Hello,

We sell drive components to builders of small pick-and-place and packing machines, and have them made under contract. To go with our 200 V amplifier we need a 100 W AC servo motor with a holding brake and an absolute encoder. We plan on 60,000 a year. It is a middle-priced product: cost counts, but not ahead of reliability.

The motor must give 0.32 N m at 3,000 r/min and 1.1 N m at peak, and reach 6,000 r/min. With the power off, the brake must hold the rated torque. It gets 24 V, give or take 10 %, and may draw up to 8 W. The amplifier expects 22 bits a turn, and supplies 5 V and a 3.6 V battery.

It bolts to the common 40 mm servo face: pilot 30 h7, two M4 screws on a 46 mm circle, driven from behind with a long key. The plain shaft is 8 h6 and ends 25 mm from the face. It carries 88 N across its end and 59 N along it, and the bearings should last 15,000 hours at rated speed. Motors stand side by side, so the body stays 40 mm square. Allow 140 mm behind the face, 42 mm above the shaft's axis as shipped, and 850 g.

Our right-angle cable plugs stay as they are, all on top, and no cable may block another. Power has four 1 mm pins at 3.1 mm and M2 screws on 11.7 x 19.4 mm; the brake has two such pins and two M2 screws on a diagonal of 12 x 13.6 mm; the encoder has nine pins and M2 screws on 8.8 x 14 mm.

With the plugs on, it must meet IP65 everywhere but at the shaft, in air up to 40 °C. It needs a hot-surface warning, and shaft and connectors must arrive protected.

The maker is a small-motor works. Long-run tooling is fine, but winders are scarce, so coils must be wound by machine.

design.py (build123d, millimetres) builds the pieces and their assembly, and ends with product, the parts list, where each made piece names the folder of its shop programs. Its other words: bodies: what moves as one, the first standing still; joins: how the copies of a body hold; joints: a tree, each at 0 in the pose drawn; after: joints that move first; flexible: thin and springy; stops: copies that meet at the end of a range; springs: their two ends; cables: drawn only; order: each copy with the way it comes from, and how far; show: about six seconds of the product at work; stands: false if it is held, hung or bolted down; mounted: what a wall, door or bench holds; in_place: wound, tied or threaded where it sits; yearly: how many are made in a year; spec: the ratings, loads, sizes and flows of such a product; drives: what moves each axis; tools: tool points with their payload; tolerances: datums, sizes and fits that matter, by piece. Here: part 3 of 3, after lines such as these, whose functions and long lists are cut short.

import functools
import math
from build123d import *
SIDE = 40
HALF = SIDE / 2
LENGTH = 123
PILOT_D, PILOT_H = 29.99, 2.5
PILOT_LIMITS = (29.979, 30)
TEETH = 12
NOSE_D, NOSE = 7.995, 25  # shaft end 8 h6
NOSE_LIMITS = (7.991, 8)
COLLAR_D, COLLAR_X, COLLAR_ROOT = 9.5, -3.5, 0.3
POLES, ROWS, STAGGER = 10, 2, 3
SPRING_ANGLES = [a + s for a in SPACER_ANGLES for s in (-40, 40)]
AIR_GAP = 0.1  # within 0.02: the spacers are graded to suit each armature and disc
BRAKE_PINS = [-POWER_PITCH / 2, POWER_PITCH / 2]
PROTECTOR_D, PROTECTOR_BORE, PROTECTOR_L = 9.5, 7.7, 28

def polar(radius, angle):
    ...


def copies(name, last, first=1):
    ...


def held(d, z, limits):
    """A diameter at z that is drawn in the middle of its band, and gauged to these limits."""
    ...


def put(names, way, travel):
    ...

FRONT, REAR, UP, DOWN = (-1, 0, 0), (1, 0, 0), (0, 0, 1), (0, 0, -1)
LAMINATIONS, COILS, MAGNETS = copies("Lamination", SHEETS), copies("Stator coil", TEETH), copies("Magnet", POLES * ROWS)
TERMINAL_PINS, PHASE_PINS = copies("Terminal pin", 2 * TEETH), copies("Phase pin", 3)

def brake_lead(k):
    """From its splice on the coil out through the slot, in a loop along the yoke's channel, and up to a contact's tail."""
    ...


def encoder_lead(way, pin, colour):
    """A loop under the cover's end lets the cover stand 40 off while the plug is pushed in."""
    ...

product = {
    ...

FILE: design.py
    # Supplies all come from the amplifier's cabinet, which also holds the fuses, overload protection, stop button, torque cut-off and dynamic brake.
    #   Motor, 3 x 200 V class, 0.8 A rated, 2.5 A peak: three phase pins (U, V, W), connection board, terminal pins, 12 coils in star.
    #   Earth: power pin 1, pressed into the earth rod, which is welded to the core and pressed into flange and brake housing.
    #   Brake, 24 V 0.25 A through the brake relay and the stop contact: power pins 2 and 3, yellow leads, brake coil.
    #   Encoder, 5 V 0.15 A and a 3.6 V battery: six signal pins (5 V, ground, data +, data -, battery, shield), keyed plug, J1 of the encoder board.
    #   With the 5 V off, the battery feeds the sensor's turn counter, which flashes the diode.
    "cables": [
        *[brake_lead(k) for k in range(len(BRAKE_PINS))],
        *[encoder_lead(way, pin, colour) for way, (pin, colour) in enumerate(zip((4, 8, 7, 6, 5, 0), ("red", "black", "blue", "white", "orange", "grey")))],
    ],
    # Every screw that goes into metal takes thread-locking compound
    # The leads are soldered to the contacts' tails before brake and encoder receptacle go on; the order lists no leads
    "order": [
        {"group": "stator", "steps": [
            {"put": [LAMINATIONS[0]]},
            *[put(name, REAR, 5) for name in LAMINATIONS[1:]],
            put(copies("Slot liner", TEETH), REAR, 40),
            put(copies("Slot liner", 2 * TEETH, TEETH + 1), REAR, 40),
            put(copies("Tooth insulator", TEETH), FRONT, 10),
            *[{"group": f"terminal {k + 1}", "steps": [{"put": TERMINAL_PINS[2 * k:2 * k + 2]}, put(f"Terminal insulator-{k + 1}", FRONT, 10)]} for k in range(TEETH)],
            *[put(f"@terminal {k + 1}", REAR, 10) for k in range(TEETH)],
            # The stack is opened out on its hinges for winding, and closed again; it is drawn closed throughout
            *[{"put": [name], "in_place": "wound"} for name in COILS],
            put("Earth rod-1", UP, 10),
            put("Connection board-1", REAR, 10),
            put(PHASE_PINS, FRONT, 4),  # held by a comb, and soldered behind the tab in the open
            {"group": "power receptacle", "steps": [{"put": ["Power receptacle-1"]}, put(copies("Insert", 4), UP, 10)]},
            put("@power receptacle", UP, 12),
            put("Power pin-1", UP, 16),
            {"put": ["Encapsulation-1"], "in_place": "poured"},
            {"put": ["Stator housing-1"], "in_place": "poured"},  # the resin flows round all this in a mould at 150 C, and cures there
        ]},
        {"group": "rotor", "steps": [
            {"put": ["Shaft-1"]},
            *[put(name, REAR, 100) for name in copies("Rotor core", ROWS)],
            *[put(name, (0, *polar(1, k * 360 / POLES + k // POLES * STAGGER)), 10) for k, name in enumerate(MAGNETS)],  # north and south outward in turn
            {"put": ["Magnet wrap-1"], "in_place": "wound"},
            put("Brake hub-1", REAR, 55),
            put(["Front bearing inner ring-1", "Front bearing outer ring-1"], FRONT, 40),
        ]},
        {"group": "brake", "steps": [
            {"put": ["Brake yoke-1"]},
            {"group": "brake coil", "steps": [{"put": ["Brake bobbin-1"]}, {"put": ["Brake coil-1"], "in_place": "wound"}]},
            put("@brake coil", FRONT, 25),
            put(copies("Brake spring", len(SPRING_ANGLES)), FRONT, 15),
            put("Armature-1", FRONT, 10),
            put(copies("Brake spacer", 3), FRONT, 10),
            put("Friction disc-1", FRONT, 10),  # centred and clocked on a square mandrel, until the springs hold it so
            put("Brake plate-1", FRONT, 10),
            put(copies("Plate screw", 3), FRONT, 15),
        ]},
        {"group": "rear end", "steps": [{"put": ["Brake housing-1"]}, put("Dowel-1", REAR, 15), put("@brake", FRONT, 50), put(copies("Yoke screw", 2), REAR, 15)]},
        {"group": "brake receptacle", "steps": [{"put": copies("Power pin", 3, 2)}, put("Brake receptacle-1", UP, 18), put("Receptacle seal-1", DOWN, 10)]},
        {"group": "carrier", "steps": [{"put": ["Encoder carrier-1"]}, put("Prism-1", FRONT, 14)]},
        {"group": "board", "steps": [{"put": ["Encoder board-1"]}, put("Board socket-1", REAR, 8)]},
        {"group": "cover", "steps": [
            {"put": ["Encoder cover-1"]},
            {"group": "encoder receptacle", "steps": [{"put": copies("Signal pin", 9)}, put("Encoder receptacle-1", UP, 12), put(copies("Insert", 8, 5), UP, 10)]},
            put("@encoder receptacle", UP, 12),
        ]},
        {"put": ["Flange-1"]},
        put("Wave washer-1", REAR, 15),
        put("Front seal-1", REAR, 10),
        {"put": ["Heat paste-1"], "in_place": "poured"},
        put("@rotor", REAR, 40),
        put("@stator", REAR, 105),
        put("Rear seal-1", REAR, 60),
        put("@rear end", REAR, 60),  # the shaft is turned until the hub drops into the disc; only then is the rod pressed home
        put(copies("Tie screw", 2), REAR, 95),
        put("@brake receptacle", UP, 12),
        put(copies("Plain washer", 2), UP, 12),  # both washers come captive on their screw
        put(copies("Spring washer", 2), UP, 12),
        put(copies("Receptacle screw", 2), UP, 15),
        put(["Rear bearing inner ring-1", "Rear bearing outer ring-1"], REAR, 15),
        put("Bearing retainer-1", REAR, 10),
        put(copies("Retainer screw", 2), REAR, 15),
        put("@carrier", REAR, 12),
        put("Encoder hub-1", REAR, 15),
        put("Hub screw-1", REAR, 15),
        put("Code disc-1", REAR, 15),  # with the brake open, it is shifted on its wet glue until its track runs true within 0.01, and then fixed by UV light
        put("@board", REAR, 10),
        put(copies("Board screw", 2), REAR, 20),  # tightened once the carrier is centred, within its pilot's play, by the sensor's signal
        put("Cover gasket-1", REAR, 22),  # a closed ring: it goes on before the lead ties the cover to the board
        put("Lead plug-1", REAR, 10),
        put("@cover", REAR, 25),
        put(copies("Cover screw", 4), REAR, 35),
        put("Heat label-1", UP, 10),
        put(["Power cap-1", "Brake cap-1", "Encoder cap-1"], UP, 12),
        put("Shaft protector-1", FRONT, 25),
        put("Rubber band-1", FRONT, 22),
    ],
    "show": [
        {"move": {"brake": AIR_GAP}, "seconds": 0.5},
        {"move": {"shaft": 720}, "seconds": 2},
        {"move": {"shaft": 540}, "seconds": 1},
        {"move": {"shaft": 0}, "seconds": 2},
        {"move": {"brake": 0}, "seconds": 0.5},
    ],
    "tolerances": {
        "Flange": {"features": [held(PILOT_D, -PILOT_H / 2, PILOT_LIMITS)]},
        "Shaft": {"features": [held(NOSE_D, -NOSE / 2, NOSE_LIMITS)]},
    },
    "stands": False,
    "mounted": ["Flange-1"],
    "spec": {
        "size": [LENGTH - COLLAR_X + PROTECTOR_L, SIDE, None],
        "grams": 740,
        "mates": [["Flange-1", "PCD 46"]],
        "volts": 200, "watts": 100, "ip": 65,  # IP65 holds everywhere but at the shaft, and with the cable plugs on
        "loads": [{"on": "Shaft-1", "newtons": 88, "way": list(DOWN), "at": [-NOSE, 0, HALF]}, {"on": "Shaft-1", "newtons": 59, "way": list(FRONT), "at": [-NOSE, 0, HALF]},
                  {"joint": "shaft", "newton_metres": 1.1}],
    },
}
